**Who needs it**
- Survey contractors and harbour authorities map sediment in shallow or hazardous water where a crewed launch is too large or unsafe.
- They need an electric uncrewed survey boat with a sub-bottom profiler, steered by radio or autopilot. Volume: 30 a year.

**Equipment it must carry**
- Transducer: 184 mm diameter x 110 mm, 8.5 kg, four M6 on a 99 mm square, M20 stem 60 mm ahead of centre. Its mounting holds 240 N.
- Transmitter: 108 x 360 mm, 4.5 kg. Deck unit: 350 x 268 x 103 mm, 7 kg, 10 to 30 V, 30 W.
- Hydrophone: 25 x 370 mm.
- Satellite compass: 663 x 209 x 98 mm, four M8 on 48 x 200 mm, clear sky above.

**Performance**
- 6 hours at 3.4 knots; top speed 6 knots.
- Turns on the spot.
- Goes out again without waiting for a charge.
- 2 km radio range; aerial top at least 1.8 m above water.

**Handling**
- Transport size at most 1.9 x 0.9 x 1.0 m with tall parts removed.
- At most 110 kg; draught at most 0.4 m.
- Stands ashore without a cradle, underwater equipment clear of the ground.
- A propulsion unit can be changed without removing the sonar.

**Safety and environment**
- Salt water, outdoors, IP65.
- Floats when flooded.
- Thrust stops by hand or on loss of radio, and never restarts by itself.
- Takes a 600 N tow snatch at the bow, and a 100 N sideways push at the aerial's foot.

**Maker**
- A small marine equipment builder with an assembly shop. Local suppliers offer casting, composites, machining, plastics moulding and forming, printing, sheet metal, welding, coatings and electronics.

**Design reasoning**

Positions are in millimetres: x to port, y aft, z up from the ground on which the boat stands.

## Decisions

**1. Energy for six hours, power for six knots**
- I estimate a mean draw of 415 W at survey speed, so six hours need 2.49 kWh. Two packs of 25.2 V and 50 Ah hold 2.52 kWh.
- They are exchanged at the quay. One pack of 15 kg would be awkward to lift past the gantry; each of these weighs 7.5 kg.
- The waterline is about 1.55 m long, and a wave of that length travels at √(9.81 x 1.55 / 2π) = 1.56 m/s, or 3 knots. Six knots is well above that, so it sets the motor power and not the endurance.

**2. One hull, with the sonar ahead of the propellers**
- Two slim hulls would be steadier, but would split packs and sonar between two watertight rooms, with two hatches and leads between them.
- One hull, 1,680 long and 0.80 m wide, takes packs and electronics under one hatch. The transducer sits near the middle, about 0.7 m ahead of the propellers, in a flooded fairing.
- The hull is rotationally moulded HDPE with a 5 mm wall. Thirty a year justify one simple mould. A glass-fibre lay-up takes more handwork, and welded aluminium would need many formed plates for this shape.

**3. Turning on the spot**
- One thruster with a rudder cannot turn the boat without driving it ahead. Two fixed, reversible thrusters, 380 mm apart, can.
- Each motor gives 1.9 N m at 4,000 rpm: 1.9 x 419 rad/s = 796 W. It drives a 120 mm propeller directly. A reducer would suit a larger, slower propeller, but the duct already stands only 37 mm off the ground.
- At the 3.8 N m peak, the 10 mm shaft sees about 30 MPa at its cross-pin hole.
- The front 6000 bearing is clamped on both rings and takes the 200 N thrust both ways. The rear one slides against a wave washer.
- Two lip seals with grease between them keep the pod dry. Nose and housing are turned aluminium, cooled by the water.

**4. Holes under water in a soft wall**
- Polyethylene creeps, so the bolts of the outside plates must not clamp it. Twenty-four hexagon-headed bushes screw up into aluminium plates, rails and bearers inside.
- Each head seats on the skin with a 2.5 mm O-ring in a 1.9 mm groove: 24% squeeze. Outside plates bolt metal to metal into the blind bushes, 4 mm below the hull.
- The motor leads enter through separate sealed stems.

**5. Standing ashore, and changing a thruster there**
- Two 8 mm aluminium skegs, 432 mm apart, carry the boat. The transducer clears the ground by 80 mm.
- On the skegs alone, 87 N at the aerial's foot would tip the boat with its packs out. Two 8 mm feet welded to each heel, fore and aft, reach 0.30 m from the centre line. There the boat without packs takes 70 x 9.81 x 0.30 / 1.73 = 119 N, and 145 N with them.
- Half the boat's weight on one foot, 417 N, gives 39 MPa beside its weld and 417 x 84 / 384 = 91 MPa in the skeg's front bar, 36 mm wide at its narrowest. A reach of 0.38 m would put 178 MPa there, near the metal's yield.
- I estimate the feet's drag at 4 N at 3.4 knots, or 15 W from the packs, and 14 N at 6 knots, which costs a tenth of a knot. With the metal added to the front bars they weigh 0.6 kg, and take 0.4 kg from the flooded reserve.
- Each heel runs aft under the duct, but is only 38 mm high under the pod. With duct and propeller off, the thruster drops 42 mm and slides out aft, about 3 mm clear of the heel.

**6. A flat seal on a flexible deck**
- The opening is 616 x 450 mm, enough for the deck unit and the 424 mm wide equipment tray.
- A lid sealing straight onto the moulded rim would follow its waves. A 6 mm aluminium frame sits between two foam seals, each squeezed from 10 to 7 mm against spacers.
- Twenty screws hold the frame and ten captive knobs hold the lid. The lid is vacuum-formed ASA.
- Deck threads are stainless inserts in polyethylene bosses, spin-welded from outside.

**7. Aerial and compass above everything**
- A mast stepped on the deck would put 100 N x 1.3 m = 130 N m into a 5 mm plastic skin. Two arches spread it over eight M8 bolts, and carry an 80 x 30 x 2 mm beam for compass, camera and mast.
- The mast root sees 100 N x 985 mm = 98.5 N m. On the 20 mm stainless stud that is 126 MPa; in the 30 x 2 mm tube above its ferrule, 76 MPa.
- If the aft arch takes all the twist, its cross member sees about 90 MPa beside the beam.
- The mast unscrews for transport.

**8. Stopping and staying stopped**
- A contactor feeds both drives. The stop button, a self-holding relay and the supervisor board's heartbeat switch all lie in its coil circuit. Freeing the button starts nothing; the start button must be pressed.
- Navigation and radio are fed from ahead of the contactor, so they stay alive.
- Each drive has its own 50 A fuse, so one fault leaves the other drive running.

**9. Floating when flooded**
- Nine closed-cell foam blocks give 66 litres. All pass the hatch, so they can be fitted after moulding.

**10. Leads and access**
- The four gantry leads snap into clips with their plugs on, and drop in one loop to sealed deck sockets.
- Inside, leads are tied to shelf, tray and control box. Sonar leads keep to starboard, away from most power wiring.
- Motor controllers stand on the thrusters' backing plates; the bushes carry their heat to the wet plates below.

## Making thirty a year
- **Own tools:** hull mould; forming tools for lid and fairing.
- **Laser-cut 5052, bent where needed:** legs, cross members, tray, shelf, pans, frame, skegs with their feet, and plates under the hull. Bent parts share 3 mm sheet and a 4 mm inside radius.
- **Sawn, and drilled where needed:** beam, beam cleats, mast tube, rails, bearers and posts.
- **Turned or milled:** pods, shafts, stems, bushes, struts, foot brackets and mast fittings.
- **Printed PA12:** propellers, ducts and control box, whose shapes would otherwise need moulds.
- **Bought:** motors, controllers, packs, bearings, seals, contactor, fuses, autopilot, radio, connectors, anodes and the survey equipment.

## Building from the hull outwards
1. Rout and drill the hull; weld in bosses; fit deck fittings and drain.
2. Insert bow foam, bearers, rails and backing plates; screw in the bushes from below.
3. Build and seal the thrusters on the bench.
4. Fit skegs, thrusters, ducts and propellers; then the other foam, transducer, fairing and hydrophone.
5. Fit tray, pans, sonar units and wired shelf.
6. Fit gasket and frame, then gantry, leads and mast.
7. Strap in the packs, slide the lid under the front arch, and test for leaks, stopping and trim.

For service, packs lift out on either side of the beam. Shaft seals are reached with only propeller, pin and duct removed.

## Check against the brief

| Target | Verdict |
|---|---|
| Survey equipment, 240 N mounting | Met: every unit has its mount; 240 / 4 = 60 N per transducer mounting bolt, and an M6 in 316 yields above 4,000 N. Nothing lies over the compass; only mast and aerial, 0.31 m aft, rise higher |
| 6 h at 3.4 knots | To be tested: 2,520 / 415 = 6.1 h with new packs at the estimated draw; hardly any reserve for ageing, so larger packs must be chosen before release |
| 6 knots | To be tested: estimate 5.2 to 6.1; packs then last 70 to 80 minutes. Most of that range falls short: would the buyer take 5.2 knots, or pay for stronger motors, with controllers, fuses and packs to match? |
| Turn on the spot | Met by opposed thrust; rate to be tested |
| No wait for charging | Met only with a second, charged pair of packs; the model holds one pair, so another must be ordered with each boat |
| 2 km radio | To be tested |
| Aerial 1.8 m above water | About 1.99 m; confirm at trim |
| 1.9 x 0.9 x 1.0 m | Met: 1.68 x 0.80 m over all, 0.84 m high without mast |
| 110 kg | Estimate 85 kg; to be weighed |
| 0.4 m draught | About 0.32 m; confirm at trim |
| Stands ashore, equipment clear | Met: lowest duct clearance 37 mm |
| Thruster change with sonar fitted | Met on nominal sizes, with about 3 mm over the skeg's heel and 1 mm between gland and hull; to be tried on the first boat |
| IP65, salt water | Leak test to be done; anodes on pods, skegs and transducer plate |
| Floats flooded | To be tested: about 100 kg of lift |
| Stop, link loss, no self-restart | Hand stop without self-restart: met by the circuit. Link loss is to end the heartbeat and so open the contactor; this, and that thrust stays off when the link returns, is to be tested |
| 600 N tow | 600 / (34 x 5) = 3.5 MPa on the hull wall, in bearing only. The eye's height adds 600 x 0.0166 = 10 N m, whose bending of the skin is still to be calculated; boss weld to be tested |
| 100 N at aerial foot | Met in strength (126 MPa in the stud; 316 yields at about 205), and ashore too: with the packs out the boat tips at 119 N. Not shown afloat: the push heels the boat with 100 x 1.41 = 141 N m about the waterline, and the hull's righting moment must be worked out against it |

**Trade-offs I accept**
- Even on its feet the boat can tip: with the packs out, 119 N at the aerial's foot is only 19% above the push it must take. The mast should come off first.
- Flooded reserve is about 15 kg at the estimated mass, and shrinks with every kilogram the finished boat gains. Once it is used up, foam must be added.
- The rim creeps between frame screws. The gasket may fall from 3 mm of squeeze to about 1.7, so the leak test belongs in yearly service. If the seal leaks at that squeeze, the frame screws must stand closer.
- There is no bilge pump and no leak sensor in the pods; one probe watches the hull.

design.py (build123d, millimetres) builds the pieces and their assembly, and ends with product, the parts list, where each made piece names the folder of its shop programs. Part 1 of 4:

FILE: design.py
"""Uncrewed survey boat with a sub-bottom profiler. x to port, y aft, z up from the heels of the skegs."""
import functools
import math

from build123d import *


UP = (Align.CENTER, Align.CENTER, Align.MIN)
DOWN = (Align.CENTER, Align.CENTER, Align.MAX)
SIDES = (1, -1)  # port, starboard
CLEAR = {3: 3.4, 4: 4.5, 5: 5.5, 6: 6.6, 8: 9}  # clearance holes, ISO 273 medium
SINK = {3: 6.8, 4: 9.1, 5: 11.3, 6: 13.6}  # countersinks for ISO 10642
PITCH = {3: 0.5, 4: 0.7, 5: 0.8, 6: 1, 8: 1.25, 12: 1.75, 16: 2}
CLINCH_HOLE = {4: 5.4, 5: 6.4, 6: 8.7}
BOSS_H = 1.5
# The deck's threads: the thread, the flange and its height, the body, the insert, and the depth under the skin
BOSSES = {"M6": (6, 22, BOSS_H, 15, 10, 19), "M8": (8, 26, BOSS_H, 19, 13, 19), "bow": (8, 56, 3, 34, 22, 28)}
BOSS_FLOOR = (3, 5)  # plastic under the insert, and plastic and steel under the thread
CENTRE_HOLE = (3, 2.6)  # for the tailstock: mouth and depth
WASHER_T = 1.6
SHEET, BEND_R = 3, 4  # all bent pieces
PLATE = 6
STAND_OFF = 4  # every plate under the hull bears on the heads of bushes, and the water runs behind it
BUSH_HEAD, BUSH_D, BUSH_L, BUSH_THREAD = 27, 12, 15, (12, 15.5)  # across flats; its stem; the blind M6 from below, tapped and drilled
FACE_CORD, FACE_GROOVE, BUSH_RING = 2.5, (3.3, 1.9), 16  # O-rings in the heads: cord, width and depth of the groove, and the bore of a bush's ring

# Hull
WALL = 5
KEEL_Z = 200  # flat of the bottom
DECK_Z, AFT_DECK_Z, STEP_Z, COAMING_Z = 430, 420, 466, 510
FLOOR_Z = KEEL_Z + WALL
# Its lines from the keel up: corner radius, the port half of the line's control polygon from stem to transom, and the heights there.
HULL_LINES = {
    "keel": (60, [(0, -440), (25, -438), (68, -395), (120, -330), (170, -255), (212, -170), (238, -50), (252, 90), (260, 310), (262, 520), (262, 696), (262, 765), (205, 765),
                  (100, 765), (0, 765)], [KEEL_Z] * 15),
    "chine": (35, [(0, -630), (30, -626), (92, -562), (150, -470), (196, -362), (240, -225), (278, -65), (300, 90), (313, 310), (316, 540), (318, 738), (318, 796), (262, 796),
                   (120, 796), (0, 796)], [256, 256, 254, 251, 247, 240, 235, 232] + [230] * 7),
    "knuckle": (11, [(0, -854), (48, -850), (138, -765), (239, -620), (331, -440), (396, -262), (397, -70), (398, 90), (398, 310), (397, 560), (393, 778), (391, 828), (345, 828),
                     (150, 828), (0, 828)], [390, 390, 393, 399, 407, 413, 413, 413] + [403] * 7),
    "deck edge": (11, [(0, -849), (46, -845), (135, -761), (236, -617), (328, -439), (394, -262), (395, -70), (396, 90), (396, 310), (395, 560), (391, 777), (389, 826), (344, 826),
                       (150, 826), (0, 826)], [412, 412, 416, 423] + [DECK_Z] * 4 + [AFT_DECK_Z] * 7),
    "step foot": (20, [(0, -540), (55, -540), (142, -515), (228, -460), (274, -368), (324, -250), (331, -70), (331, 90), (331, 310), (331, 560), (327, 700), (310, 772), (255, 772),
                       (120, 772), (0, 772)], [437, 437, 435, 432] + [DECK_Z] * 4 + [AFT_DECK_Z] * 7),
    "step edge": (15, [(0, -475), (52, -475), (134, -464), (222, -430), (258, -352), (309, -245), (314, -70), (314, 90), (314, 310), (314, 560), (305, 685), (286, 752), (238, 752),
                       (115, 752), (0, 752)], [STEP_Z] * 15),
    "coaming foot": (11, [(0, -156), (60, -156), (140, -156), (222, -156), (262, -150), (272, -90), (293, 10), (293, 110), (293, 310), (293, 480), (262, 572), (246, 640),
                          (195, 640), (100, 640), (0, 640)], [STEP_Z] * 15),
    "coaming edge": (9, [(0, -122), (56, -122), (130, -122), (200, -122), (236, -120), (249, -72), (275, 15), (275, 110), (275, 310), (275, 485), (250, 552), (232, 594),
                         (186, 594), (95, 594), (0, 594)], [COAMING_Z] * 15),
}
PANEL_W, PANEL_L, PANEL_Y, PANEL_Z = 200, 210, -305, 479  # raised panel of the foredeck
BOW_RING_Y = -722
DECK_INSERTS = [(322, -345), (338, -295), (356, 10), (356, 210), (356, 440), (352, 765), (285, 255)]  # spare fixing points, each side; the last is on the coaming
PUCK_Y = -305
STOP_AT, START_AT, ISOLATOR_AT, VENT_AT = (-130, 696), (-178, 696), (130, 696), (-220, 698)  # on the aft deck
SOCKETS = {"Camera": (16, 682), "Compass": (16, 714), "Hydrophone": (-16, 714), "Antenna": (-16, 682)}  # for the gantry's leads
DRAIN_Y, DRAIN_FLANGE = 715, 1.5  # at the aft end of the floor, with its thin flange inside

# Hatch
HATCH = [(236, -124), (277, 30), (277, 490), (236, 596)]  # port half of the lid's outline
HATCH_LAND = 52  # from that outline to the opening
KNOB_HOLE = 8
KNOBS = [(108, -93), (247, 25), (247, 225), (247, 470), (108, 565)]
END_SCREW_X, SIDE_SCREW_Y, CORNER_SCREWS = (54, 162), (75, 175, 285, 410), [(228, -34), (233, 520)]  # on both sides of each knob they hold the coaming up to the gasket
FRAME_SCREWS = [*((x, y) for _, y in (KNOBS[0], KNOBS[-1]) for x in END_SCREW_X), *((KNOBS[2][0], y) for y in SIDE_SCREW_Y), *CORNER_SCREWS]
SEAL_SET = 7  # each dark band, squeezed
SEAL_T = 10  # and free
SEAL_SPACER, RETAINER = (12.5, 16), (11, 1)  # under the lid at each knob: the spacer, and in its bore the washer that keeps the knob
FRAME_Z = COAMING_Z + SEAL_SET
LID_Z = FRAME_Z + PLATE + SEAL_SET
FORMED_SHEET = 5  # lid and fairing thin as they are drawn
LID_T, LID_RISE, LID_LEDGE, LID_SLOPE = 4.7, 45, 22, 45
LID_DOME = [(168, -48), (228, 70), (228, 500), (190, 545)]  # port half of the raised centre, at its foot
LID_FRONT = [(196, -72), (222, 20), (222, 110)]  # and of the ledge in front of it

# Gantry
ARCH_Y, ARCH_W = (-193, 570), 100
GANTRY_Z = 715
LEG_X, LEG_LEAN, LEG_FLANGE = 346, 19, 22
LEG_Z = DECK_Z + BOSS_H + SHEET  # top of the leg's sole
LEG_H = GANTRY_Z - SHEET - LEG_Z
LEG_HOLE, LEG_HOLE_AT = (88, 66), (82, 226)  # ellipses, and their places along the leg
LEG_BOLT_X, LEG_BOLT_PITCH = 228, 56
LIP = 17
FOOT_W, FOOT_L, FOOT_H = 30, 145, 41
FOOT_X, FOOT_SHIFT, FOOT_PITCH = 366, 22.5, 118  # its centre lies FOOT_SHIFT aft of the arch's
FOOT_WINDOW, FOOT_SEAT, FOOT_BORE = (91, 27), 29, 15
PAD, PAD_BEVEL, PAD_HOLE = (38, 169, DECK_Z + BOSS_H - AFT_DECK_Z), 2, 18.5  # under the aft feet
PAD_RECESS = (BOSSES["M8"][1] + 2, BOSS_H + 0.5)  # over the flanges of the deck's bosses
CLEAT_X, CLEAT_W, CLEAT_BOLT = 286, 32, 21  # stay from the leg to the deck's step; its bolt's place along the leg
BEAM_W, BEAM_H, BEAM_T, BEAM_Y = 80, 30, 2, (-708, 818)
ANGLE, ANGLE_L, ANGLE_HOLE = 20, 100, 12.5
BEAM_BOLT_PITCH, ANGLE_BOLT_PITCH = 72, 32
CAMERA_PLATE_Y, CAMERA_Y, CAMERA_D, CAMERA_DROP, CAMERA_BOLT_R = -605, -620, 66, 51, 25
COMPASS_Y, COMPASS_L, COMPASS_W, COMPASS_BOLTS = 125, 663, 209, (48, 200)
COMPASS_SOCKET = (205, 14)  # its mouth, aft of the base's middle and above the beam
BEAM_CLEAT_Y = (CAMERA_PLATE_Y, *ARCH_Y)
BEAM_DRAINS = (-685, 735)
BEAM_TOP = GANTRY_Z + BEAM_H
MAST_Y, MAST_D, MAST_T, MAST_L = 782, 30, 2, 1013
STUD_D, STUD_H, STUD_IN = 20, 30, 38  # its plain length above the beam, and on inside the ferrule
STUD_COLLAR, MAST_BLOCK = (30, 4), (75, 50, 25.8)  # the stud's nut draws its collar down on a block that fills the beam
TOMMY_D, FERRULE_H, FERRULE_L, SPIGOT_L, CAP_H = 5, 12, 64, 40, 30
MAST_Z = BEAM_TOP + STUD_H + FERRULE_H
MAST_TIES = (931, 1269, 1570)
LEAD_D, LEAD_PITCH, LEAD_OFF = 6, 7.5, (11, 14.5)  # leads from the gantry; where the antenna's lies beside the mast
LEAD_IN_LEG, LEAD_CLIP_Z = (9, 7), (540, 660)  # the hydrophone's lead, from the leg's outer face and from its flange
LANES = {"high": (23, (-470, -290, -60, 160, 340, 510, 680)), "low": (7, (-30, 110, 280))}  # the leads' height on the beam's starboard side, and their clips
ANTENNA_PLATE, ANTENNA_PLATE_Z = (80, 76), 1770
V_BOLT_SPAN, V_BOLT_MAST, V_BOLT_ANTENNA = 54, (26, -14), (14, -26)
ANTENNA_D, ANTENNA_L, ANTENNA_Z = 25, 582, 1730

# Thrusters, in their own frame: z aft from the joint of nose and housing, y up
THRUSTER_X, THRUSTER_Y = 190, 590
POD_D, POD_FLAT, NOSE_L, POD_L = 68, 30, 96, 118
STRUT_H, STRUT_L, STRUT_T, STRUT_AT, STRUT_PITCH, WIRE_WAY = 50, 78, 28, -41, 52, 16
THRUSTER_Z = KEEL_Z - STAND_OFF - PLATE - STRUT_H - POD_FLAT
THRUSTER_PLATE, THRUSTER_BOLTS, THRUSTER_BOLT_AT = (116, -82, 110, 184), (84, 118), -7  # the plate's width, front, shoulders and tail
BACKING_T, BACKING_RIM, BACKING_WINDOW, CONTROLLER_AT = 10, 12, 46, (-14, 6)  # the window is for the lead stem's nut; the controller stands inboard of the thruster's middle
LEAD_STEM_HEAD, LEAD_STEM_D, LEAD_STEM_L, LEAD_STEM_BORE = 41, 25, 16, 10  # it takes the motor's leads from the thruster plate up through the hull
LEAD_STEM_RINGS, SPIGOT_PITCH = (30, 20), 1  # bores of its O-rings, to the hull and to the plate; the pitch of its thread in the plate
GLAND_D, GLAND_H, GLAND_L, GLAND_THREAD = 16, 25, 6, (8.5, 11.5)  # on top of that stem; tapped and drilled depth
STATOR_D, STATOR_BORE, STACK, STACK_AT, WINDING, ROTOR_D = 60, 36, 45, 31, 7, 35
POD_SPIGOT, POD_SCREW_AT, POD_GROOVE = 22, 7, (14, 3.4, 56)
MOUTH_D, MOUTH_L = 61.5, 10  # the O-ring passes the screw holes untouched
SHAFT_D, SHAFT_BODY, SHAFT_END = 10, 14, 164
BEARING_D, BEARING_W, FRONT_BEARING_AT, REAR_BEARING_AT, WAVE_H = 26, 8, 9.5, 85, 1.4  # 6000
CAP_D, CAP_BORE, CAP_NOTCH, CAP_SCREW_R, CAP_GAP = 52, 21, 12, 21, 0.2  # the cap clamps the front bearing's outer ring, and stands so far off the nose
END_WASHER, END_THREAD = (5.3, 15, 2), (10, 13)  # a screw in the shaft's end clamps the inner ring; tapped and drilled depth
SEAL_W, INNER_SEAL, OUTER_SEAL = 7, (22, 97), (24, 110)  # diameter and place; grease fills the room between the two
WIRE_OFFSET, WIRE_BORE = 20.5, 11
PROP_D, PROP_PITCH, HUB_AT, HUB_L, PIN_AT, PIN_D, PIN_L = 120, 85, 120, 30, 123.5, 4, 24
DUCT_AT, DUCT_L, DUCT_GAP = 106, 56, 2
DUCT_SCREWS, DUCT_FOOT, DUCT_POST = [(-40, 98), (40, 98), (0, 172)], (8, 10), [(-18, 118), (18, 118), (0, 142)]  # the foot's thickness and rim; a driver reaches each screw from below
DUCT_HUB, VANE_T, VANE_ANGLES = (62, 78, 3), 4, (0, 180, 270)  # the duct's ring on the pod: from, to, wall
VANE = [(36, 63), (71.5, 107), (68, 116), (36, 77)]  # radius and z
ANODE_D, ANODE_H, ANODE_SEAT = 46, 12, 7

# Skegs, on which the boat stands ashore
SKEG_X, SKEG_T, SKEG_PAD_Y = 216, 8, (-85, 171, 452)
SKEG_PAD, SKEG_BOLT_IN = (64, 32, 10, 84), (30, 70)  # a pad's length at the skeg and at its inner end, its reach outboard and inboard; its bolts, inboard of the skeg
SKEG_FOOT_Y, SKEG_FOOT = (-35, 416), (80, 40, 12, 84)  # a foot's length at the skeg and at its tip, its reach inboard and outboard
PAD_Z = KEEL_Z - STAND_OFF  # top of all plates under the hull
SKEG_Z = PAD_Z - SKEG_T
SKEG = [(-235, 219), (-110, 0), (760, 0), (760, 25), (692, 25), (660, 38), (450, 38), (450, 150), (492, 170), (492, KEEL_Z - 1), (-117, KEEL_Z - 1),
        (-180, 206)]  # side view; the heel runs on under the duct, low enough for the thruster to come out over it
SKEG_WINDOWS = [[(-163, 166), (-45, 30), (153, 30), (153, 166)], [(189, 166), (189, 30), (382, 30), (382, 166)]]
SKEG_ANODE = (416, 100)

# Profiler under the hull
TRANSDUCER_Y, TRANSDUCER_D, TRANSDUCER_H, TRANSDUCER_BOLTS, STEM_AT, STEM_D = 20, 184, 110, 99, -60, 20
STEM_SPACER_D, STEM_CORD, STEM_WASHER = 30, 5, (21, 37, 3)  # an O-ring round the spacer seals between plate and hull; the stem's nut draws the wall down on both
FAIRING = [(-135, 42), (0, 121), (235, 34)]  # circles that its plan is drawn round: place, radius
FAIRING_T, FAIRING_FLANGE, FAIRING_DRAFT, FAIRING_HOLE, FAIRING_WINDOW = 3.4, 18, 6, 5.5, TRANSDUCER_D + 6
FAIRING_SCREWS = [(0, -187), (131, 0), (88, 140), (0, 279)]
FAIRING_VENT = 8  # in the plate over each end of the fairing: its air escapes there as it floods
MOUNT_Z = PAD_Z - PLATE
RAIL, RAIL_W, RAIL_X, RAIL_Y = 20, 25, 75, (-68, 110)  # height and width of rails and bearers
MOUNT_BOLTS, MOUNT_ANODE_Y = (-55, 95), 165
HYDROPHONE_Y, HYDROPHONE_Z, HYDROPHONE_D, CLIP_REACH, CLIP_Y = (-30, 340), 150, 25, 27, (30, 280)  # on the port skeg

# Inside
TRAY_Z = FLOOR_Z + RAIL
TRAY_TOP = TRAY_Z + SHEET
TRAY_W, TRAY_Y, TRAY_FLANGE_Y = 424, (-66, 536), (192, 432)
TRAY_AFT_W = 336  # its aft edge leaves room for a box spanner on the lead stems' nuts
TRAY_SCREWS, BEARER_L, PAN_PITCH = (-25, 60), 398, 50
BOTTLE_Y, BOTTLE_D, BOTTLE_L = 7, 100, 360
SADDLE_X, SADDLE_L, SADDLE_H, SADDLE_T, SADDLE_PITCH, SADDLE_GAP, SADDLE_HOLE = 130, 140, 59, 20, 120, 2, 7
BOTTLE_Z = TRAY_TOP + SADDLE_H + SADDLE_GAP / 2
BATTERY, BATTERY_X, BATTERY_Y, BATTERY_FEET = (170, 150, 155), 106, SKEG_PAD_Y[1], 5  # two packs, each with its handle beside the beam
PAN_H, PAN_FLARE, PAN_PLAY, STRAP_W, STRAP_T, STRAP_SLOT = 34, 15, 2, 25, 1.5, 20
BATTERY_Z = TRAY_TOP + SHEET
DECK_UNIT, DECK_UNIT_Y = (350, 268, 103), 402
BUFFER_X, BUFFER_Y, BUFFER = 189, (325, 470), 20
POST_X, POST_Y, POST_D, POST_L, POST_THREAD = 189, (282, 503), 16, 138, (16, 20)  # tapped and drilled depth
SHELF_Z = TRAY_TOP + POST_L
SHELF_TOP = SHELF_Z + SHEET
SHELF_W, SHELF_Y = 404, (268, 520)
LACING_L, LACING_Y, LACING_Z = 356, (510, 536), 428  # the shelf's aft edge is folded up and forward, to a bar that the leads are tied on
TAB_X, TAB_Y, TAB_Z = -210, (300, 490), 326  # and its starboard edge down, for the sonar's leads
TIES = {"Power tie": (18, 9, 4.8), "Lead tie": (14, 8, 3.6), "Signal tie": (7, 4, 2.5)}  # width and height of the bundle, and the band
TIE_T, TIE_SLOT = 1, (3, 6)
LACES = {"supply": ("Signal tie", -156), "stop": ("Signal tie", -122), "antenna": ("Lead tie", -71), "signal": ("Signal tie", -30), "camera": ("Lead tie", 36),
         "isolator": ("Power tie", 80), "plus": ("Lead tie", 127), "minus": ("Lead tie", 160)}  # each bundle on the bar: its tie and its x
WEB_TIES, WEB_TIE_Z = (20, -80), 388  # the starboard drive's pair crosses the boat behind the bar
TAB_TIES, TAB_TIE_Z = (315, 475), 343
TRAY_TIES = [(32, -55), (0, 120), (0, 230)]  # the leads of puck and probe run between the packs
BOX, BOX_AT, BOX_WALL, BOX_SCREWS, LID_SCREWS = (180, 124, 44), (-88, 348), 3, (130, 104), (168, 112)
BOARD, BOARD_HOLES, BOARD_HOLE_D, BOARD_AT, BOARD_T, BOARD_LIFT = (104, 84), (96, 76), 3.2, -26, 1.6, 10
BOARD_PLUGS, AUTOPILOT_AT = (-33, -11, 11, 33), 58
BOX_PORTS = (*(BOARD_AT + x for x in BOARD_PLUGS), 46, 58, 70)  # cable holes along the aft wall; the front wall has the first five
PORT, TONGUE_L = (8, 7), 10  # each lead is tied to a tongue outside its hole
PORT_Z = BOX_WALL + BOARD_LIFT + BOARD_T + 5
# Bought units: body, distance between the two screws, terminals on top (x, y, diameter), and each copy's centre and turn
UNITS = {
    "Main fuse": ((58, 50, 26), 72, {"port": (-15, -12, 12), "starboard": (-15, 12, 12), "out": (15, 0, 12)}, [(72, 316, 90)]),
    "Drive fuse": ((58, 50, 26), 72, {"in": (15, 0, 12), "port": (-15, 12, 12), "starboard": (-15, -12, 12)}, [(127, 466, -90)]),
    "Service fuse": ((44, 22, 22), 58, {"in": (14, 0, 6), "out": (-14, 0, 6)}, [(22, 312, 90)]),
    "Precharge fuse": ((44, 22, 22), 58, {"in": (14, 0, 6), "out": (-14, 0, 6)}, [(122, 312, 90)]),
    "Contactor": ((58, 56, 54), 74, {"in": (15, 0, 12), "out": (-15, 0, 12), "coil": (0, 19, 7)}, [(112, 394, 180)]),
    "Bus bar": ((70, 26, 16), 84, {"in": (-24, 0, 12), "port": (10, 0, 10), "starboard": (26, 0, 10), "board": (-6, 0, 8)}, [(160, 322, 90)]),
    "Radio modem": ((108, 66, 30), 122, {"supply": (30, 12, 8), "network": (-10, 12, 12), "antenna": (-38, 12, 14)}, [(-112, 475, 180)]),
    "Ethernet switch": ((78, 44, 24), 92, {"supply": (-30, -10, 8), "modem": (-6, -10, 12), "autopilot": (28, -10, 12), "camera": (10, 10, 12), "sonar": (28, 10, 12)},
                        [(20, 475, 0)]),
    "Control receiver": ((44, 24, 14), 58, {"out": (12, 0, 6)}, [(40, 400, 90)]),
    "Motor controller": ((80, 44, 26), 92, {"plus": (30, -10, 10), "minus": (30, 10, 10), "signal": (2, 0, 6), 0: (-30, -12, 7), 1: (-30, 0, 7), 2: (-30, 12, 7)},
                         [(side * (THRUSTER_X + CONTROLLER_AT[0]), THRUSTER_Y + CONTROLLER_AT[1], 90 + 90 * side) for side in SIDES]),
}
SHELF_UNITS = [name for name in UNITS if name != "Motor controller"]  # the controllers stand on the thrusters' backing plates, which the water cools
TERMINAL_H = 8
PROBE_Y = 71
# Buoyancy, 66 litres in blocks that pass the hatch; with the 34 litres of the other solids they float the swamped boat.
# Each has its section, and runs along y (the stern block along x) from the first figure to the second.
FOAM = {
    "bow": ([(6, FLOOR_Z), (98, FLOOR_Z), (193, 249), (300, 355), (300, 423), (6, 423)], (-350, -135)),
    "shoulder": ([(242, 230), (350, 365), (298, 461), (242, 461)], (-130, 120)),
    "side": ([(228, 233), (291, 233), (330, 296), (368, 365), (298, 436), (228, 436)], (120, 410)),  # and a second pair behind these
    "stern": ([(620, 216), (773, 216), (791, 235), (815, 362), (620, 362)], (-223, 223)),
}


def both(points):
    """Points of the port side with their mirror images; one on the centre line stands once."""
    return [(side * x, y) for x, y in points for side in SIDES if x or side > 0]


def outline(half):
    """A closed outline from its port half."""
    return [*half, *((-x, y) for x, y in reversed(half))]


def moved_in(points, by, closed=True):
    """The corners of a line that runs beside the given one, to its left."""
    points, result = [Vector(p) for p in points], []
    for k, p in enumerate(points):
        into = (p - points[k - 1] if k or closed else points[1] - p).normalized()
        out = (points[(k + 1) % len(points)] - p).normalized() if k + 1 < len(points) or closed else into
        shift = Vector(-into.Y - out.Y, into.X + out.X) * (by / (1 + into.dot(out)))
        result.append((p.X + shift.X, p.Y + shift.Y))
    return result


def rounded(points, radii):
    """A polygon with a radius at each corner."""
    with BuildSketch() as sketch:
        with BuildLine():
            Polyline(*points, close=True)
        make_face()
        for point, radius in zip(points, radii):
            if radius:
                fillet(sketch.vertices().sort_by_distance(point)[0], radius)
    return sketch.sketch


def bent(middle):
    """The section of bent sheet along its middle line."""
    middle = [Vector(p) for p in middle]
    turns = [(b - a).cross(c - b).Z > 0 for a, b, c in zip(middle, middle[1:], middle[2:])]
    inner, outer = [0, *(BEND_R + SHEET * (not left) for left in turns), 0], [0, *(BEND_R + SHEET * left for left in turns), 0]
    return rounded(moved_in(middle, -SHEET / 2, False) + moved_in(middle, SHEET / 2, False)[::-1], outer + inner[::-1])


def turned(profile):
    """The half section of a round piece, from (diameter, z) pairs, ready to revolve about z."""
    return Plane.XZ * rounded([(d / 2, z) for d, z in profile], ())


def facing(at, way, across=None):
    """A place at a point, with its z along way."""
    return Location(Plane(at, x_dir=across, z_dir=way))


def under(x, y, z):
    """A place with its z pointing down."""
    return Location((x, y, z), (180, 0, 0))


# ---------------------------------------------------------------- hull and hatch
def on_line(plan, heights, u):
    """The point at u of the closed, smooth line that a control polygon and its mirror image give."""
    port = [Vector(x, y, z) for (x, y), z in zip(plan, heights)]
    ring = port + [Vector(-p.X, p.Y, p.Z) for p in port[-2:0:-1]]
    k, t = math.floor(u), u - math.floor(u)
    shares = ((1 - t) ** 3, 3 * t**3 - 6 * t**2 + 4, -3 * t**3 + 3 * t**2 + 3 * t + 1, t**3)
    return sum((ring[(k + i - 1) % len(ring)] * (share / 6) for i, share in enumerate(shares)), Vector())


def hull_frame(u):
    """The hull's section at u: for each line, five points round its corner, each with the way the skin runs there."""
    corners = [on_line(plan, heights, u) for _, plan, heights in HULL_LINES.values()]
    path = [Vector(0, 200, KEEL_Z), *corners, Vector(0, 200, COAMING_Z)]
    frame = []
    for (radius, plan, heights), a, b, c in zip(HULL_LINES.values(), path, path[1:], path[2:]):
        along = (on_line(plan, heights, u + 0.01) - on_line(plan, heights, u - 0.01)).normalized()
        into, out = ((way - along * way.dot(along)).normalized() for way in (b - a, c - b))
        turn = math.acos(into.dot(out))
        inward = (out - into * into.dot(out)).normalized()
        start = b - into * radius * math.tan(turn / 2)
        angles = [turn * k / 4 for k in range(5)]
        frame += [(start + into * radius * math.sin(t) + inward * radius * (1 - math.cos(t)), into * math.cos(t) + inward * math.sin(t)) for t in angles]
    return frame


@functools.cache
def hull_rings(inset):
    """Points along the port half of the hull, ring by ring from keel to coaming, inset from the skin."""
    frames = []
    for k in range(3 * len(HULL_LINES["keel"][1]) - 2):
        here, ahead, behind = hull_frame(k / 3), hull_frame(k / 3 + 0.01), hull_frame(k / 3 - 0.01)
        frames.append([p - (a - b).cross(way).normalized() * inset for (p, way), (a, _), (b, _) in zip(here, ahead, behind)])
    return list(zip(*frames))


def half_ring(points):
    """A smooth line through points from stem to transom, square to the centre plane at both ends."""
    return Edge.make_spline(list(points), [Vector(points[1].X, 0, 0), Vector(-points[-2].X, 0, 0)], parameters=list(range(len(points))), scale=False)


def hull_bands(inset):
    """The port half of the skin from the keel up: a rounded band along each line, and a straight band on to the next."""
    rings, bands = [half_ring(points) for points in hull_rings(inset)], []
    for k in range(0, len(rings), 5):
        bands.append(Shell.make_loft([Wire([ring]) for ring in rings[k:k + 5]]).face())
        if k + 5 < len(rings):
            bands.append(Face.make_surface_from_curves(rings[k + 4], rings[k + 5]))
    return bands


def closed(bands, *ends):
    """The solid inside port bands, their mirror images and flat ends."""
    flats = [Face(Wire([half, half.mirror(Plane.YZ)])) for half in map(half_ring, ends)]
    return Solid(Shell([*bands, *(band.mirror(Plane.YZ) for band in bands), *flats])).fix()


def deck_panel(inset):
    """The raised panel of the foredeck, with gentle sides that run down into the step."""
    depth, draft = 20, 62
    grow = depth * math.tan(math.radians(draft)) - inset / math.cos(math.radians(draft))
    with BuildPart() as panel:
        with BuildSketch(Plane.XY.offset(PANEL_Z - depth)):
            with Locations((0, PANEL_Y)):
                RectangleRounded(PANEL_W + 2 * grow, PANEL_L + 2 * grow, 40 + grow)
        extrude(amount=depth - inset, taper=draft)
        fillet(panel.faces().sort_by(Axis.Z)[-1].edges(), 25 - inset)
    return panel.part


@functools.cache
def hull_solid(inset=0):
    """The room that the skin encloses, or the room inside the wall."""
    with BuildPart() as hull:
        add(closed(hull_bands(inset), hull_rings(inset)[0], hull_rings(inset)[-1]))
        add(deck_panel(inset))
    return hull.part


def on_skin(start, way):
    """The place where a line from outside meets the skin, with its z pointing out."""
    point, normal = min(hull_solid().find_intersection_points(Axis(start, way)), key=lambda hit: (hit[0] - Vector(start)).length)
    return facing(point, normal, Vector(1, 0, 0) - normal * normal.X)


def hatch_outline(inset):
    return rounded(moved_in(outline(HATCH), inset), [max(radius - inset, 20) for radius in (22, 250, 250, 22) * 2])


def hatch_ring(outer, inner):
    return hatch_outline(outer) - hatch_outline(inner)


THRUSTER_AT = [facing((side * THRUSTER_X, THRUSTER_Y, THRUSTER_Z), (0, 1, 0), (-1, 0, 0)) for side in SIDES]
THRUSTER_HOLES = [(i * THRUSTER_BOLTS[0] / 2, THRUSTER_BOLT_AT + j * THRUSTER_BOLTS[1] / 2) for i in SIDES for j in SIDES]
FOOT_BOLTS = [[(side * FOOT_X, y + FOOT_SHIFT + end * FOOT_PITCH / 2) for side in SIDES for end in SIDES] for y in ARCH_Y]
SKEG_PAD_AT = [Location((side * SKEG_X, y, SKEG_Z), (0, 0, 90 - 90 * side)) for side in SIDES for y in SKEG_PAD_Y]
SKEG_FOOT_AT = [Location((side * SKEG_X, y, 0), (0, 0, 90 - 90 * side)) for side in SIDES for y in SKEG_FOOT_Y]
HULL_BOLTS = [*((side * THRUSTER_X + x, THRUSTER_Y + y) for side in SIDES for x, y in THRUSTER_HOLES), *((side * RAIL_X, y) for side in SIDES for y in MOUNT_BOLTS)]
SKEG_BOLTS = [(side * (SKEG_X - inboard), y) for side in SIDES for y in SKEG_PAD_Y for inboard in SKEG_BOLT_IN]
BOW_RING_AT = on_skin((0, BOW_RING_Y, 600), (0, 0, -1))
DECK_INSERT_AT = [on_skin((x, y, 600), (0, 0, -1)) for x, y in both(DECK_INSERTS)]
STAY_NUT_AT = [Pos(side * CLEAT_X, y, STEP_Z) for y in ARCH_Y for side in SIDES]
BOSS_AT = {"M6": [*DECK_INSERT_AT, *STAY_NUT_AT, *(Pos(x, y, COAMING_Z) for x, y in both(FRAME_SCREWS))],
           "M8": [Pos(x, y, z) for bolts, z in zip(FOOT_BOLTS, (DECK_Z, AFT_DECK_Z)) for x, y in bolts], "bow": [BOW_RING_AT]}
HULL_HOLES = [  # place on the skin, diameter
    *((at, BOSSES[kind][3]) for kind, places in BOSS_AT.items() for at in places),
    (Pos(0, PUCK_Y, PANEL_Z), 16.5), *((Pos(*at, STEP_Z), 16.5) for at in SOCKETS.values()), *((Pos(*at, STEP_Z), 22.3) for at in (STOP_AT, START_AT, ISOLATOR_AT)),
    (Pos(*VENT_AT, STEP_Z), 12.5), (under(0, DRAIN_Y, KEEL_Z), 20.5),
    *((under(x, y, KEEL_Z), BUSH_D + 0.5) for x, y in HULL_BOLTS + SKEG_BOLTS),
    *((under(side * THRUSTER_X, THRUSTER_Y + STRUT_AT, KEEL_Z), LEAD_STEM_D + 1) for side in SIDES),
    (under(0, TRANSDUCER_Y + STEM_AT, KEEL_Z), STEM_D + 2)]


def make_hull():
    with BuildPart() as hull:
        add(hull_solid())
        add(hull_solid(WALL), mode=Mode.SUBTRACT)
        with BuildSketch(Plane.XY.offset(COAMING_Z + 1)):
            add(hatch_outline(HATCH_LAND))
        extrude(amount=-WALL - 2, mode=Mode.SUBTRACT)
        add([at * Pos(0, 0, -WALL / 2) * Solid.make_cylinder(d / 2, WALL + 4, Plane.XY.offset(-WALL / 2 - 2)) for at, d in HULL_HOLES], mode=Mode.SUBTRACT)
    return hull.part


def insert_profile(kind):
    """A blind insert with a waist, round which its boss is moulded."""
    _, _, high, _, d, depth = BOSSES[kind]
    foot = BOSS_FLOOR[0] - depth
    return [(0, foot), (d, foot), (d, foot + 3), (d - 2, foot + 3), (d - 2, foot + 7), (d, foot + 7), (d, high)]


@functools.cache
def make_deck_boss(kind):
    _, flange, high, body, _, depth = BOSSES[kind]
    with BuildPart() as boss:
        revolve(turned([(0, -depth), (body - 3, -depth), (body, 1.5 - depth), (body, 0), (flange, 0), (flange, high / 3), (flange - 2 * high, high), *insert_profile(kind)[::-1]]), Axis.Z)
    return boss.part


@functools.cache
def make_deck_insert(kind):
    d, _, high, _, _, depth = BOSSES[kind]
    with BuildPart() as insert:  # without its knurl
        revolve(turned([*insert_profile(kind), (d, high), (d, BOSS_FLOOR[1] - depth), (0, BOSS_FLOOR[1] - depth)]), Axis.Z)
    return insert.part


def face_groove(bore):
    """The plan of the groove for an O-ring that the water presses inward."""
    with BuildSketch() as groove:
        Circle(bore / 2 + FACE_GROOVE[0])
        Circle(bore / 2, mode=Mode.SUBTRACT)
    return groove.sketch


BUSH_STEM, RUN_OUT = [(BUSH_D - 2.4, BUSH_L), (BUSH_D, BUSH_L - 1.2), (BUSH_D, 0)], 3  # the thread ends so far from the head


def make_hull_bush():
    """It is screwed into the backing with 4 N m and strong thread lock, until its head seats on the moulded skin: so any wall from 4 to 6.5 is clamped, and the
    groove sets the O-ring's squeeze. The plate's bolt ends blind in it, and clamps metal on metal."""
    with BuildPart() as bush:
        with BuildSketch():
            RegularPolygon(BUSH_HEAD / 2, 6, major_radius=False)
        extrude(amount=-STAND_OFF)
        revolve(turned([(0, BUSH_L), *BUSH_STEM, (0, 0)]), Axis.Z)
        extrude(face_groove(BUSH_RING), amount=-FACE_GROOVE[1], mode=Mode.SUBTRACT)
        with Locations(under(0, 0, -STAND_OFF)):
            Hole(3, BUSH_THREAD[0])
            Hole(2.5, BUSH_THREAD[1])
    return bush.part


def lid_mound(half, corner, rise, inset):
    """A raised part of the lid, from the underside of its flange up; with inset, the room under it."""
    slope = math.radians(LID_SLOPE)
    by = inset / math.cos(slope) - (LID_T + 1) * math.tan(slope)
    with BuildPart() as mound:
        with BuildSketch(Plane.XY.offset(-1)):
            add(rounded(moved_in(outline(half), by), [corner - by] * 2 * len(half)))
        extrude(amount=1 + LID_T + rise - inset, taper=LID_SLOPE, dir=(0, 0, 1))
        fillet(mound.faces().sort_by(Axis.Z)[-1].edges(), 12 - inset)
    return mound.part


def lid_mounds(inset):
    return [lid_mound(LID_DOME, 60, LID_RISE, inset), lid_mound(LID_FRONT, 38, LID_LEDGE, inset)]


def make_hatch_lid():
    with BuildPart() as lid:
        extrude(hatch_outline(0), amount=LID_T, dir=(0, 0, 1))
        add(lid_mounds(0))
        split(bisect_by=Plane.XY)
        add(lid_mounds(LID_T), mode=Mode.SUBTRACT)
        with Locations(*both(KNOBS)):
            Hole(KNOB_HOLE / 2, LID_T + 1)
    return lid.part


def make_hatch_frame():
    with BuildPart() as frame:
        extrude(hatch_ring(0, HATCH_LAND), amount=PLATE, dir=(0, 0, 1))
        with Locations(Plane.XY.offset(PLATE)):
            with Locations(*both(KNOBS)):
                Hole(CLINCH_HOLE[6] / 2)
            with Locations(*both(FRAME_SCREWS)):
                CounterSinkHole(CLEAR[6] / 2, SINK[6] / 2, counter_sink_angle=90)
    return frame.part


def make_frame_gasket():
    with BuildPart() as gasket:
        extrude(hatch_ring(1, HATCH_LAND - 2), amount=SEAL_T, dir=(0, 0, 1))
        with Locations(*both(KNOBS)):
            Hole(8)
        with Locations(*both(FRAME_SCREWS)):
            Hole(BOSSES["M6"][1] / 2 + 0.25)
    return gasket.part


def make_lid_seal():
    with BuildPart() as seal:
        extrude(hatch_ring(1, HATCH_LAND - 6), amount=SEAL_T, dir=(0, 0, 1))
        with Locations(*both(KNOBS)):
            Hole(SEAL_SPACER[1] / 2 + 0.25)
    return seal.part


def make_foot_pad():
    with BuildPart() as pad:
        with BuildSketch():
            RectangleRounded(*PAD[:2], 8)
        extrude(amount=PAD[2])
        chamfer(pad.edges().group_by(Axis.Z)[-1], PAD_BEVEL)
        with Locations(under(0, 0, 0)):
            with GridLocations(0, FOOT_PITCH, 1, 2):
                CounterBoreHole(PAD_HOLE / 2, PAD_RECESS[0] / 2, PAD_RECESS[1])  # steel sleeves carry the bolts' load
    return pad.part


# ---------------------------------------------------------------- gantry
LEAN = math.radians(LEG_LEAN)


def leg_face(side):
    """The outer face of a leg's web, from its foot: x along the boat, y up the leg, z outward."""
    return Plane((0, 0, 0), x_dir=(0, side, 0), z_dir=(side * math.cos(LEAN), 0, math.sin(LEAN)))


def in_web(depth, z):
    """The point at height z that lies so deep inside the web's outer face."""
    return (-depth / math.cos(LEAN) - z * math.tan(LEAN), z)


def gantry_leg(edge):
    """A leg as it stands to port, with its flange along the front (-1) or the aft (1) edge."""
    web, low, top = leg_face(1), 8, (LEG_H - LIP + SHEET - 0.5)
    high, side = top / math.cos(LEAN), ARCH_W / 2 - SHEET / 2
    inner = LEG_BOLT_X - 12 - LEG_X
    with BuildPart() as leg:
        with BuildSketch(Plane.XZ):  # sole, web and head
            add(bent([(FOOT_X + FOOT_W / 2 - LEG_X, -SHEET / 2), in_web(SHEET / 2, -SHEET / 2), in_web(SHEET / 2, LEG_H - SHEET / 2), (inner, LEG_H - SHEET / 2)]))
        extrude(amount=ARCH_W / 2 - SHEET - BEND_R - 1, both=True)
        with BuildSketch(Plane(web.y_dir * low, x_dir=web.x_dir, z_dir=web.y_dir)):  # web and flange
            add(bent([(edge * side, LEG_FLANGE), (edge * side, SHEET / 2), (-edge * ARCH_W / 2, SHEET / 2)]))
        extrude(amount=high - low, dir=web.y_dir)
        with BuildSketch(Plane(web.origin, x_dir=web.y_dir, z_dir=(0, 1, 0))):  # the flange runs out toward the sole
            Polygon((low, -8), (low, -LEG_FLANGE), (low + 44, -LEG_FLANGE), align=None)
        extrude(amount=ARCH_W, both=True, mode=Mode.SUBTRACT)
        with BuildSketch():  # the sole is as long as the foot bracket
            with Locations((FOOT_X - LEG_X, FOOT_SHIFT)):
                RectangleRounded(FOOT_W, FOOT_L, 2)
        extrude(amount=-SHEET)
        with Locations(web):
            with Locations((0, CLEAT_BOLT)):
                Hole(CLEAR[5] / 2, SHEET + 1)
        with BuildSketch(web):
            with Locations(*((0, at) for at in LEG_HOLE_AT)):
                Ellipse(LEG_HOLE[1] / 2, LEG_HOLE[0] / 2)
        extrude(amount=-SHEET, mode=Mode.SUBTRACT)
        with Locations((FOOT_X - LEG_X, FOOT_SHIFT, 0)):
            with GridLocations(0, FOOT_PITCH, 1, 2):
                Hole(CLEAR[8] / 2, SHEET + 1)
        with Locations((LEG_BOLT_X - LEG_X, 0, LEG_H)):
            with GridLocations(0, LEG_BOLT_PITCH, 1, 2):
                Hole(CLEAR[6] / 2, SHEET + 1)
    return leg.part


def make_port_leg():
    return gantry_leg(-1)


def make_starboard_leg():
    with BuildPart() as leg:
        add(mirror(gantry_leg(1), Plane.YZ, mode=Mode.PRIVATE))
    return leg.part


def make_leg_cleat():
    z = STEP_Z + BOSS_H + SHEET / 2 - LEG_Z
    with BuildPart() as cleat:
        with BuildSketch(Plane.XZ):
            add(bent([in_web(1.5 * SHEET, 9), in_web(1.5 * SHEET, z), (CLEAT_X - 10 - LEG_X, z)]))
        extrude(amount=CLEAT_W / 2, both=True)
        fillet(cleat.edges().filter_by(Axis.Z).group_by(Axis.X)[0], 8)
        with Locations((CLEAT_X - LEG_X, 0, z)):
            Hole(3.75, SHEET)
        with Locations(leg_face(1)):
            with Locations((0, CLEAT_BOLT, -SHEET)):
                Hole(CLINCH_HOLE[5] / 2, SHEET + 1)
    return cleat.part


def make_foot_bracket():
    with BuildPart() as foot:
        with BuildSketch(Plane.YZ) as side:
            Rectangle(FOOT_L, FOOT_H, align=(Align.CENTER, Align.MIN))
            fillet(side.vertices().group_by(Axis.Y)[-1], 10)
            with Locations((0, FOOT_H / 2)):
                RectangleRounded(*FOOT_WINDOW, 7, mode=Mode.SUBTRACT)
        extrude(amount=FOOT_W / 2, both=True)
        with Locations((0, 0, FOOT_H)):
            with GridLocations(0, FOOT_PITCH, 1, 2):
                CounterBoreHole(CLEAR[8] / 2, FOOT_BORE / 2, FOOT_H - FOOT_SEAT)
    return foot.part


ANGLE_BOLT_X = BEAM_W / 2 + ANGLE_HOLE


def make_cross_member():
    half, side = LEG_X - LEG_H * math.tan(LEAN), ARCH_W / 2 - SHEET / 2
    with BuildPart() as member:
        with BuildSketch(Plane.YZ):
            add(bent([(-side, -LIP), (-side, -SHEET / 2), (side, -SHEET / 2), (side, -LIP)]))
        extrude(amount=round(half) + 1, both=True)
        with GridLocations(2 * LEG_BOLT_X, LEG_BOLT_PITCH, 2, 2):
            Hole(CLEAR[6] / 2)
        with GridLocations(2 * ANGLE_BOLT_X, ANGLE_BOLT_PITCH, 2, 2):
            Hole(3)
    return member.part


SLEEVE_D, BEAM_SLEEVE_D = 12, 8
BEAM_CROSS_HOLES = [(facing((side * BEAM_W / 2, y + end * BEAM_BOLT_PITCH / 2, ANGLE_HOLE), (side, 0, 0)), d)  # the bolts' sleeves go in from port
                    for side, d in zip(SIDES, (BEAM_SLEEVE_D + 0.5, CLEAR[5])) for y in BEAM_CLEAT_Y for end in SIDES]
BEAM_HOLES = [  # x, y, diameter, in the top (1) or the bottom (-1) wall
    *((i * COMPASS_BOLTS[0] / 2, COMPASS_Y + j * COMPASS_BOLTS[1] / 2, d, wall) for i in SIDES for j in SIDES for d, wall in ((CLEAR[8], 1), (SLEEVE_D + 0.5, -1))),
    (0, MAST_Y, STUD_D + 0.5, 1), (0, MAST_Y, 13, -1), *((0, y, 6, -1) for y in BEAM_DRAINS)]


def make_beam():
    with BuildPart() as beam:
        with BuildSketch(Plane.XZ.offset(-BEAM_Y[1])):
            with Locations((0, BEAM_H / 2)):
                Rectangle(BEAM_W, BEAM_H)
                Rectangle(BEAM_W - 2 * BEAM_T, BEAM_H - 2 * BEAM_T, mode=Mode.SUBTRACT)
        extrude(amount=BEAM_Y[1] - BEAM_Y[0])
        for x, y, d, wall in BEAM_HOLES:
            with Locations((x, y, BEAM_H * (1 + wall) / 2)):
                Hole(d / 2, BEAM_T + 1)
        for at, d in BEAM_CROSS_HOLES:
            with Locations(at):
                Hole(d / 2, BEAM_T + 1)
    return beam.part


def make_mast_block():
    with BuildPart() as block:
        Box(*MAST_BLOCK, align=UP)
        Hole(STUD_D / 2)
        chamfer(block.edges().filter_by(GeomType.CIRCLE), 0.5)
    return block.part


def make_beam_cleat():
    with BuildPart() as cleat:
        with BuildSketch(Plane.XZ):
            Polygon((0, 0), (ANGLE, 0), (ANGLE, SHEET), (SHEET, SHEET), (SHEET, ANGLE), (0, ANGLE), align=None)
        extrude(amount=ANGLE_L / 2, both=True)
        with Locations((ANGLE_HOLE, 0, 0)):
            with GridLocations(0, ANGLE_BOLT_PITCH, 1, 2):
                Hole(CLEAR[5] / 2)
        with Locations(Plane.YZ):
            with Locations(*((end * BEAM_BOLT_PITCH / 2, ANGLE_HOLE) for end in SIDES)):
                Hole(CLEAR[5] / 2)
    return cleat.part


def make_beam_plug():
    with BuildPart() as plug:
        Box(BEAM_W, BEAM_H, 2, align=UP)
        chamfer(plug.edges().group_by(Axis.Z)[-1], 0.8)
        Box(BEAM_W - 2 * BEAM_T - 2, BEAM_H - 2 * BEAM_T - 2, 10, align=DOWN)
        with Locations(*((0, 0, -z) for z in (2, 5.5, 9))):  # ribs, as they lie pressed in the tube
            Box(BEAM_W - 2 * BEAM_T + 0.08, BEAM_H - 2 * BEAM_T + 0.08, 1, align=DOWN)
        Box(BEAM_W - 10, BEAM_H - 10, 10, align=DOWN, mode=Mode.SUBTRACT)
    return plug.part


def make_camera_plate():
    with BuildPart() as plate:
        with BuildSketch():
            RectangleRounded(BEAM_W + 2 * ANGLE + 4, ANGLE_L, 4)
        extrude(amount=-SHEET)
        with GridLocations(2 * ANGLE_BOLT_X, ANGLE_BOLT_PITCH, 2, 2):
            Hole(3)
        with Locations((0, CAMERA_Y - CAMERA_PLATE_Y)):
            with PolarLocations(CAMERA_BOLT_R, 3, 90):
                CounterSinkHole(CLEAR[3] / 2, SINK[3] / 2, counter_sink_angle=90)
    return plate.part


CAMERA_FRONT = Plane((0, -100, -CAMERA_DROP), x_dir=(1, 0, 0), z_dir=(0, -1, 0))


def make_camera():
    """Bullet camera on its ball mount; the origin is the middle of its base."""
    with BuildPart() as camera:
        with BuildSketch(CAMERA_FRONT):
            Circle(CAMERA_D / 2)
        extrude(amount=-96)
        fillet(camera.edges().sort_by(Axis.Y)[-1], 26)
        fillet(camera.edges().filter_by(GeomType.CIRCLE).sort_by(Axis.Y)[0], 2)
        with Locations(CAMERA_FRONT):
            Hole(25, 4)
        revolve(turned([(0, 0), (CAMERA_D, 0), (CAMERA_D, -11), (56, -15), (36, -30), (28, -CAMERA_DROP), (0, -CAMERA_DROP)]), Axis.Z)
        with Locations((0, 0, -CAMERA_DROP)):
            Sphere(15, rotation=(0, 0, 90))
        with Locations(CAMERA_FRONT.offset(-58).origin - Vector(0, 0, CAMERA_D / 2)):
            Cylinder(2.5, 8)  # the head of the screw that holds its shell
        with PolarLocations(CAMERA_BOLT_R, 3, 90):
            Hole(1.5, 8)
    return camera.part


def make_camera_window():
    with BuildPart() as window:
        with Locations(CAMERA_FRONT.offset(-4)):
            Cylinder(25, 2, align=UP)
            Cylinder(11, 4, align=UP)
            with PolarLocations(18, 12):  # infrared lamps
                Cylinder(2.2, 3, align=UP)
        with Locations(CAMERA_FRONT):
            Hole(7, 1)
    return window.part


def make_camera_shade():
    with BuildPart() as shade:
        with BuildSketch(CAMERA_FRONT.offset(-4)):
            Circle(CAMERA_D / 2 + 2)
            Circle(CAMERA_D / 2, mode=Mode.SUBTRACT)
            split(bisect_by=Plane.XZ.offset(3), keep=Keep.BOTTOM)
        extrude(amount=12)
    return shade.part


PLUG_D, PLUG_THREAD = 20, 9  # the leads' screw plugs, M12 x 1 to IEC 61076-2-101
COMPASS_SOCKET_AT = facing((0, *COMPASS_SOCKET), (0, 1, 0), (1, 0, 0))


def make_compass_base():
    sections = [(0, 358, 120, 30), (30, 417, 135, 40), (51, 581, 180, 65)]  # height, length, width, corner
    with BuildPart() as base:
        for z, length, width, corner in sections:
            with BuildSketch(Plane.XY.offset(z)):
                RectangleRounded(width, length, corner)
        loft(ruled=True)
        with BuildSketch(Plane.XY.offset(51)):
            RectangleRounded(COMPASS_W, COMPASS_L, 75)
        extrude(amount=14)
        with GridLocations(*COMPASS_BOLTS, 2, 2):
            Hole(4, 18)
        with Locations(COMPASS_SOCKET_AT):
            Cylinder(PLUG_D / 2, 30, align=DOWN)
            Hole(6, PLUG_THREAD)
    return base.part


def make_compass_radome():
    with BuildPart() as radome:
        with BuildSketch(Plane.XY.offset(65)):
            RectangleRounded(COMPASS_W, COMPASS_L, 75)
        extrude(amount=33)
        chamfer(radome.edges().group_by(Axis.Z)[-1], 14)
        fillet(radome.edges().group_by(Axis.Z)[-1] + radome.edges().group_by(Axis.Z)[-3], 10)
    return radome.part


# Turned pieces of the mast: (diameter, z) round the half section
MAST_BORE = MAST_D - 2 * MAST_T
SHANK, SHANK_END, TOMMY_Z = STUD_D - 0.04, STUD_H + STUD_IN, STUD_H + STUD_IN - 7  # the plain shank takes the mast's bending, so that thread and relief take none
STUD_SHOULDER = 3 - BEAM_H  # stops short of the beam's floor
STUD_FOOT = [(9.6, -BEAM_H - 17), (12, -BEAM_H - 15.8), (12, -BEAM_H), (9.4, -BEAM_H), (9.4, STUD_SHOULDER), (SHANK - 1, STUD_SHOULDER), (SHANK, STUD_SHOULDER + 0.5), (SHANK, 0),
             (STUD_COLLAR[0], 0)]
STUD_NECK = [(SHANK, SHANK_END - 0.5), (SHANK, STUD_COLLAR[1] + 2), (SHANK + 4, STUD_COLLAR[1]), STUD_COLLAR]
STUD_TOP = [(13, SHANK_END + 24), (16, SHANK_END + 22.5), (16, SHANK_END + 4), (13, SHANK_END + 4), (13, SHANK_END), (SHANK - 1, SHANK_END)]
STUD_PROFILE = [(0, STUD_FOOT[0][1]), *STUD_FOOT, *STUD_NECK[::-1], *STUD_TOP[::-1], (CENTRE_HOLE[0], STUD_TOP[0][1]), (0, STUD_TOP[0][1] - CENTRE_HOLE[1])]
FERRULE_THREAD = (STUD_IN - FERRULE_H, STUD_IN - FERRULE_H + 28)

FERRULE_BORE = [(STUD_D + 1, -FERRULE_H), (STUD_D, 0.5 - FERRULE_H), (STUD_D, FERRULE_THREAD[0])]
FERRULE_PROFILE = [(MAST_D - 1, -FERRULE_H), (MAST_D, 0.5 - FERRULE_H), (MAST_D, 0), (MAST_BORE - 0.2, 0), (MAST_BORE - 0.2, FERRULE_L - 1), (MAST_BORE - 2.2, FERRULE_L),
                   (14, FERRULE_L), (14, FERRULE_THREAD[1]), (16, FERRULE_THREAD[1]), (16, FERRULE_THREAD[0]), *FERRULE_BORE[::-1]]
LOCK_SCREW_AT = facing((0, MAST_D / 2, -FERRULE_H / 2), (0, 1, 0), (1, 0, 0))  # slacken it, and the mast unscrews by hand
CAP_PROFILE = [(0, -SPIGOT_L), (MAST_BORE - 2.2, -SPIGOT_L), (MAST_BORE - 0.2, 1 - SPIGOT_L), (MAST_BORE - 0.2, 0), (MAST_D, 0), (MAST_D, CAP_H - 4), (MAST_D - 8, CAP_H),
               (15, CAP_H), (15, CAP_H + 11), (13, CAP_H + 12), (0, CAP_H + 12)]


def make_mast_stud():
    with BuildPart() as stud:
        revolve(turned(STUD_PROFILE), Axis.Z)
        with Locations(Plane.YZ):
            with Locations((0, TOMMY_Z)):
                Hole(TOMMY_D / 2)  # for a tommy bar
    return stud.part


def make_mast_ferrule():
    with BuildPart() as ferrule:
        revolve(turned(FERRULE_PROFILE), Axis.Z)
        with Locations(LOCK_SCREW_AT):
            Hole(2.5, MAST_D / 2)
    return ferrule.part


def make_lock_screw():
    with BuildPart() as screw:  # M5 x 6, standing on its nylon tip
        revolve(turned([(0, 0), (2.4, 0), (2.4, 1.2), (5, 1.2), (5, 6), (0, 6)]), Axis.Z)
        with BuildSketch(Plane.XY.offset(6)):
            RegularPolygon(1.25, 6, major_radius=False)
        extrude(amount=-2, mode=Mode.SUBTRACT)
    return screw.part


def make_mast_tube():
    with BuildPart() as tube:
        with BuildSketch():
            Circle(MAST_D / 2)
            Circle(MAST_BORE / 2, mode=Mode.SUBTRACT)
        extrude(amount=MAST_L)
    return tube.part


def make_mast_cap():
    with BuildPart() as cap:
        revolve(turned(CAP_PROFILE), Axis.Z)
    return cap.part


def make_antenna_plate():
    with BuildPart() as plate:
        with BuildSketch():
            RectangleRounded(*ANTENNA_PLATE, 3)
        extrude(amount=SHEET)
        with Locations(*((side * V_BOLT_SPAN / 2, y) for side in SIDES for y in V_BOLT_MAST + V_BOLT_ANTENNA)):
            Hole(CLEAR[5] / 2)
    return plate.part


V_BOLT_TIP = MAST_D / 2 + SHEET + 9


def make_v_bolt():
    """M5 V-bolt round a 30 mm pole that lies along y; its legs point to -z."""
    radius = MAST_D / 2 + 2.5
    apex, half = radius * math.sqrt(2), V_BOLT_SPAN / 2
    with BuildPart() as bolt:
        with BuildLine(Plane.XZ):
            FilletPolyline((-half, -V_BOLT_TIP), (-half, apex - half), (0, apex), (half, apex - half), (half, -V_BOLT_TIP), radius=[8, radius, 8])
        with BuildSketch(Plane.XY.offset(-V_BOLT_TIP)):
            with Locations((-half, 0)):
                Circle(2.5)
        sweep()
    return bolt.part


def make_antenna():
    with BuildPart() as antenna:
        revolve(turned([(0, 95), (ANTENNA_D, 95), (ANTENNA_D, ANTENNA_L - 28), (0, ANTENNA_L - 28)]), Axis.Z)
    return antenna.part


def make_antenna_sleeve():
    with BuildPart() as sleeve:  # N socket below, 5/8-24
        revolve(turned([(0, -22), (15.9, -22), (15.9, 0), (MAST_D - 2, 0), (MAST_D, 1), (MAST_D, 92), (ANTENNA_D, 95), (0, 95)]), Axis.Z)
    return sleeve.part


def make_antenna_tip():
    with BuildPart() as tip:
        with Locations((0, 0, ANTENNA_L - 28)):
            Cylinder(ANTENNA_D / 2, 28, align=UP)
        fillet(tip.edges().sort_by(Axis.Z)[-1], 5)
    return tip.part


def make_cable_tie():
    with BuildPart() as tie:
        with BuildSketch() as band:
            Circle(MAST_D / 2 + 1.3)
            with Locations(LEAD_OFF):
                Circle(LEAD_D / 2 + 1.5)
            with Locations((-MAST_D / 2 - 2, 0)):
                Rectangle(5, 7)  # ratchet head
            Circle(MAST_D / 2, mode=Mode.SUBTRACT)
            with Locations(LEAD_OFF):
                Circle(LEAD_D / 2 + 0.2, mode=Mode.SUBTRACT)
        extrude(amount=3.8, both=True)
    return tie.part


def make_lead_clip():
    with BuildPart() as clip:
        with BuildSketch(Plane.XZ):
            with Locations((5.5, 1 - LEAD_IN_LEG[1])):
                Rectangle(14, 2)  # adhesive base
            with Locations((1, 3 - LEAD_IN_LEG[1])):
                Rectangle(4, 3)
            Circle(LEAD_D / 2 + 1.5)
            Circle(LEAD_D / 2 + 0.2, mode=Mode.SUBTRACT)
            Polygon((0, 0), (8, 1), (1, 8), align=None, mode=Mode.SUBTRACT)  # the lead snaps in here
        extrude(amount=8, both=True)
    return clip.part


def tie_slots(name):
    """The two slots in a sheet that a tie is drawn through."""
    with BuildSketch() as slots:
        with GridLocations(TIES[name][0] + TIE_SLOT[0], 0, 2, 1):
            Rectangle(*TIE_SLOT)
    return slots.sketch


@functools.cache
def make_harness_tie(name):
    """Round leads that lie along y on a sheet, and back under the sheet."""
    width, high, band = TIES[name]
    with BuildPart() as tie:
        with BuildSketch(Plane.XZ):
            for grow, mode in ((TIE_T, Mode.ADD), (0, Mode.SUBTRACT)):
                add(rounded(outline([(width / 2 + grow, -SHEET - grow), (width / 2 + grow, high + grow)]), [grow, *[high / 2 + grow] * 2, grow]), mode=mode)
            with Locations((0, high + TIE_T / 2)):
                Rectangle(band + 1, band, align=(Align.CENTER, Align.MIN))  # ratchet head
        extrude(amount=band / 2, both=True)
    return tie.part


# ---------------------------------------------------------------- deck fittings
KNOB_D, KNOB_H, KNOB_HUB, KNOB_STUD = 36, 25, 14, 25


def make_hatch_knob():
    with BuildPart() as knob:
        with BuildSketch(Plane.XY.offset(KNOB_HUB)) as star:
            Circle(KNOB_D / 2)
            with PolarLocations(KNOB_D * 0.58, 7):
                Circle(KNOB_D * 0.15, mode=Mode.SUBTRACT)
            fillet(star.vertices(), 2)
        extrude(amount=KNOB_H - KNOB_HUB)
        chamfer(knob.edges().group_by(Axis.Z)[-1], 1)
        Cylinder(KNOB_HUB / 2, KNOB_HUB, align=UP)
        Cylinder(3, KNOB_STUD, align=DOWN)
    return knob.part


def make_ring_bolt():
    with BuildPart() as bolt:
        revolve(turned([(0, -20), (8, -20), (8, 0), (20, 0), (20, 2), (10, 4), (0, 4)]), Axis.Z)
        with Locations((0, 0, 12)):
            Torus(7.5, 3, rotation=(0, 90, 0))
    return bolt.part


def make_bow_ring():
    with BuildPart() as ring:
        Torus(22, 3)
    return ring.part


def make_puck():
    with BuildPart() as puck:
        Cylinder(32, 17, align=UP)
        fillet(puck.edges().sort_by(Axis.Z)[-1], 6)
        Cylinder(8, WALL + 9, align=DOWN)  # M16 stem
    return puck.part


def make_locknut(d):
    with BuildPart() as nut:
        with BuildSketch():
            RegularPolygon(d / 2 + 3, 6, major_radius=False)
            Circle(d / 2, mode=Mode.SUBTRACT)
        extrude(amount=5)
    return nut.part


SOCKET_FLANGE, SOCKET_STEM, LEAD_PLUG_L = 4, 15, 46
N_THREAD = (15.9, 1.06)  # 5/8-24


def make_deck_socket(coaxial=False):
    """Panel socket for an M12 plug, or an N socket."""
    d, top = N_THREAD[0], SOCKET_FLANGE + PLUG_THREAD
    mouth = [(d, SOCKET_FLANGE), (d, top), (0, top)] if coaxial else [(12, SOCKET_FLANGE), (12, SOCKET_FLANGE - PLUG_THREAD), (0, SOCKET_FLANGE - PLUG_THREAD)]
    with BuildPart() as socket:
        revolve(turned([(0, -SOCKET_STEM), (16, -SOCKET_STEM), (16, 0), (PLUG_D + 1, 0), (PLUG_D + 1, SOCKET_FLANGE), *mouth]), Axis.Z)
    return socket.part


def make_lead_plug(coaxial=False):
    """Its plug, from the face that seats."""
    d = N_THREAD[0]
    nose = [(0, PLUG_THREAD + 0.5), (d, PLUG_THREAD + 0.5), (d, 0)] if coaxial else [(0, 0.5 - PLUG_THREAD), (12, 0.5 - PLUG_THREAD), (12, 0)]
    with BuildPart() as plug:
        revolve(turned([*nose, (PLUG_D, 0), (PLUG_D, 14), (16, 15), (16, LEAD_PLUG_L - 12), (10, LEAD_PLUG_L), (0, LEAD_PLUG_L)]), Axis.Z)
    return plug.part


ELBOW, ELBOW_ARM = 22, 34  # from the face that seats to the lead's axis, and along that to the plug's end


def make_angled_plug():
    """M12 plug whose lead leaves along x."""
    with BuildPart() as plug:
        revolve(turned([(0, 0.5 - PLUG_THREAD), (12, 0.5 - PLUG_THREAD), (12, 0), (PLUG_D, 0), (PLUG_D, 12), (16, 13), (16, ELBOW + 7), (14, ELBOW + 8), (0, ELBOW + 8)]), Axis.Z)
        with Locations(facing((0, 0, ELBOW), (1, 0, 0))):
            Cone(6.5, 5, ELBOW_ARM, align=UP)
    return plug.part


def make_vent():
    with BuildPart() as vent:
        revolve(turned([(0, -WALL - 7), (12, -WALL - 7), (12, 0), (19, 0), (19, 4), (15, 4), (15, 5.5), (18, 5.5), (18, 8), (15, 9.5), (0, 9.5)]), Axis.Z)
    return vent.part
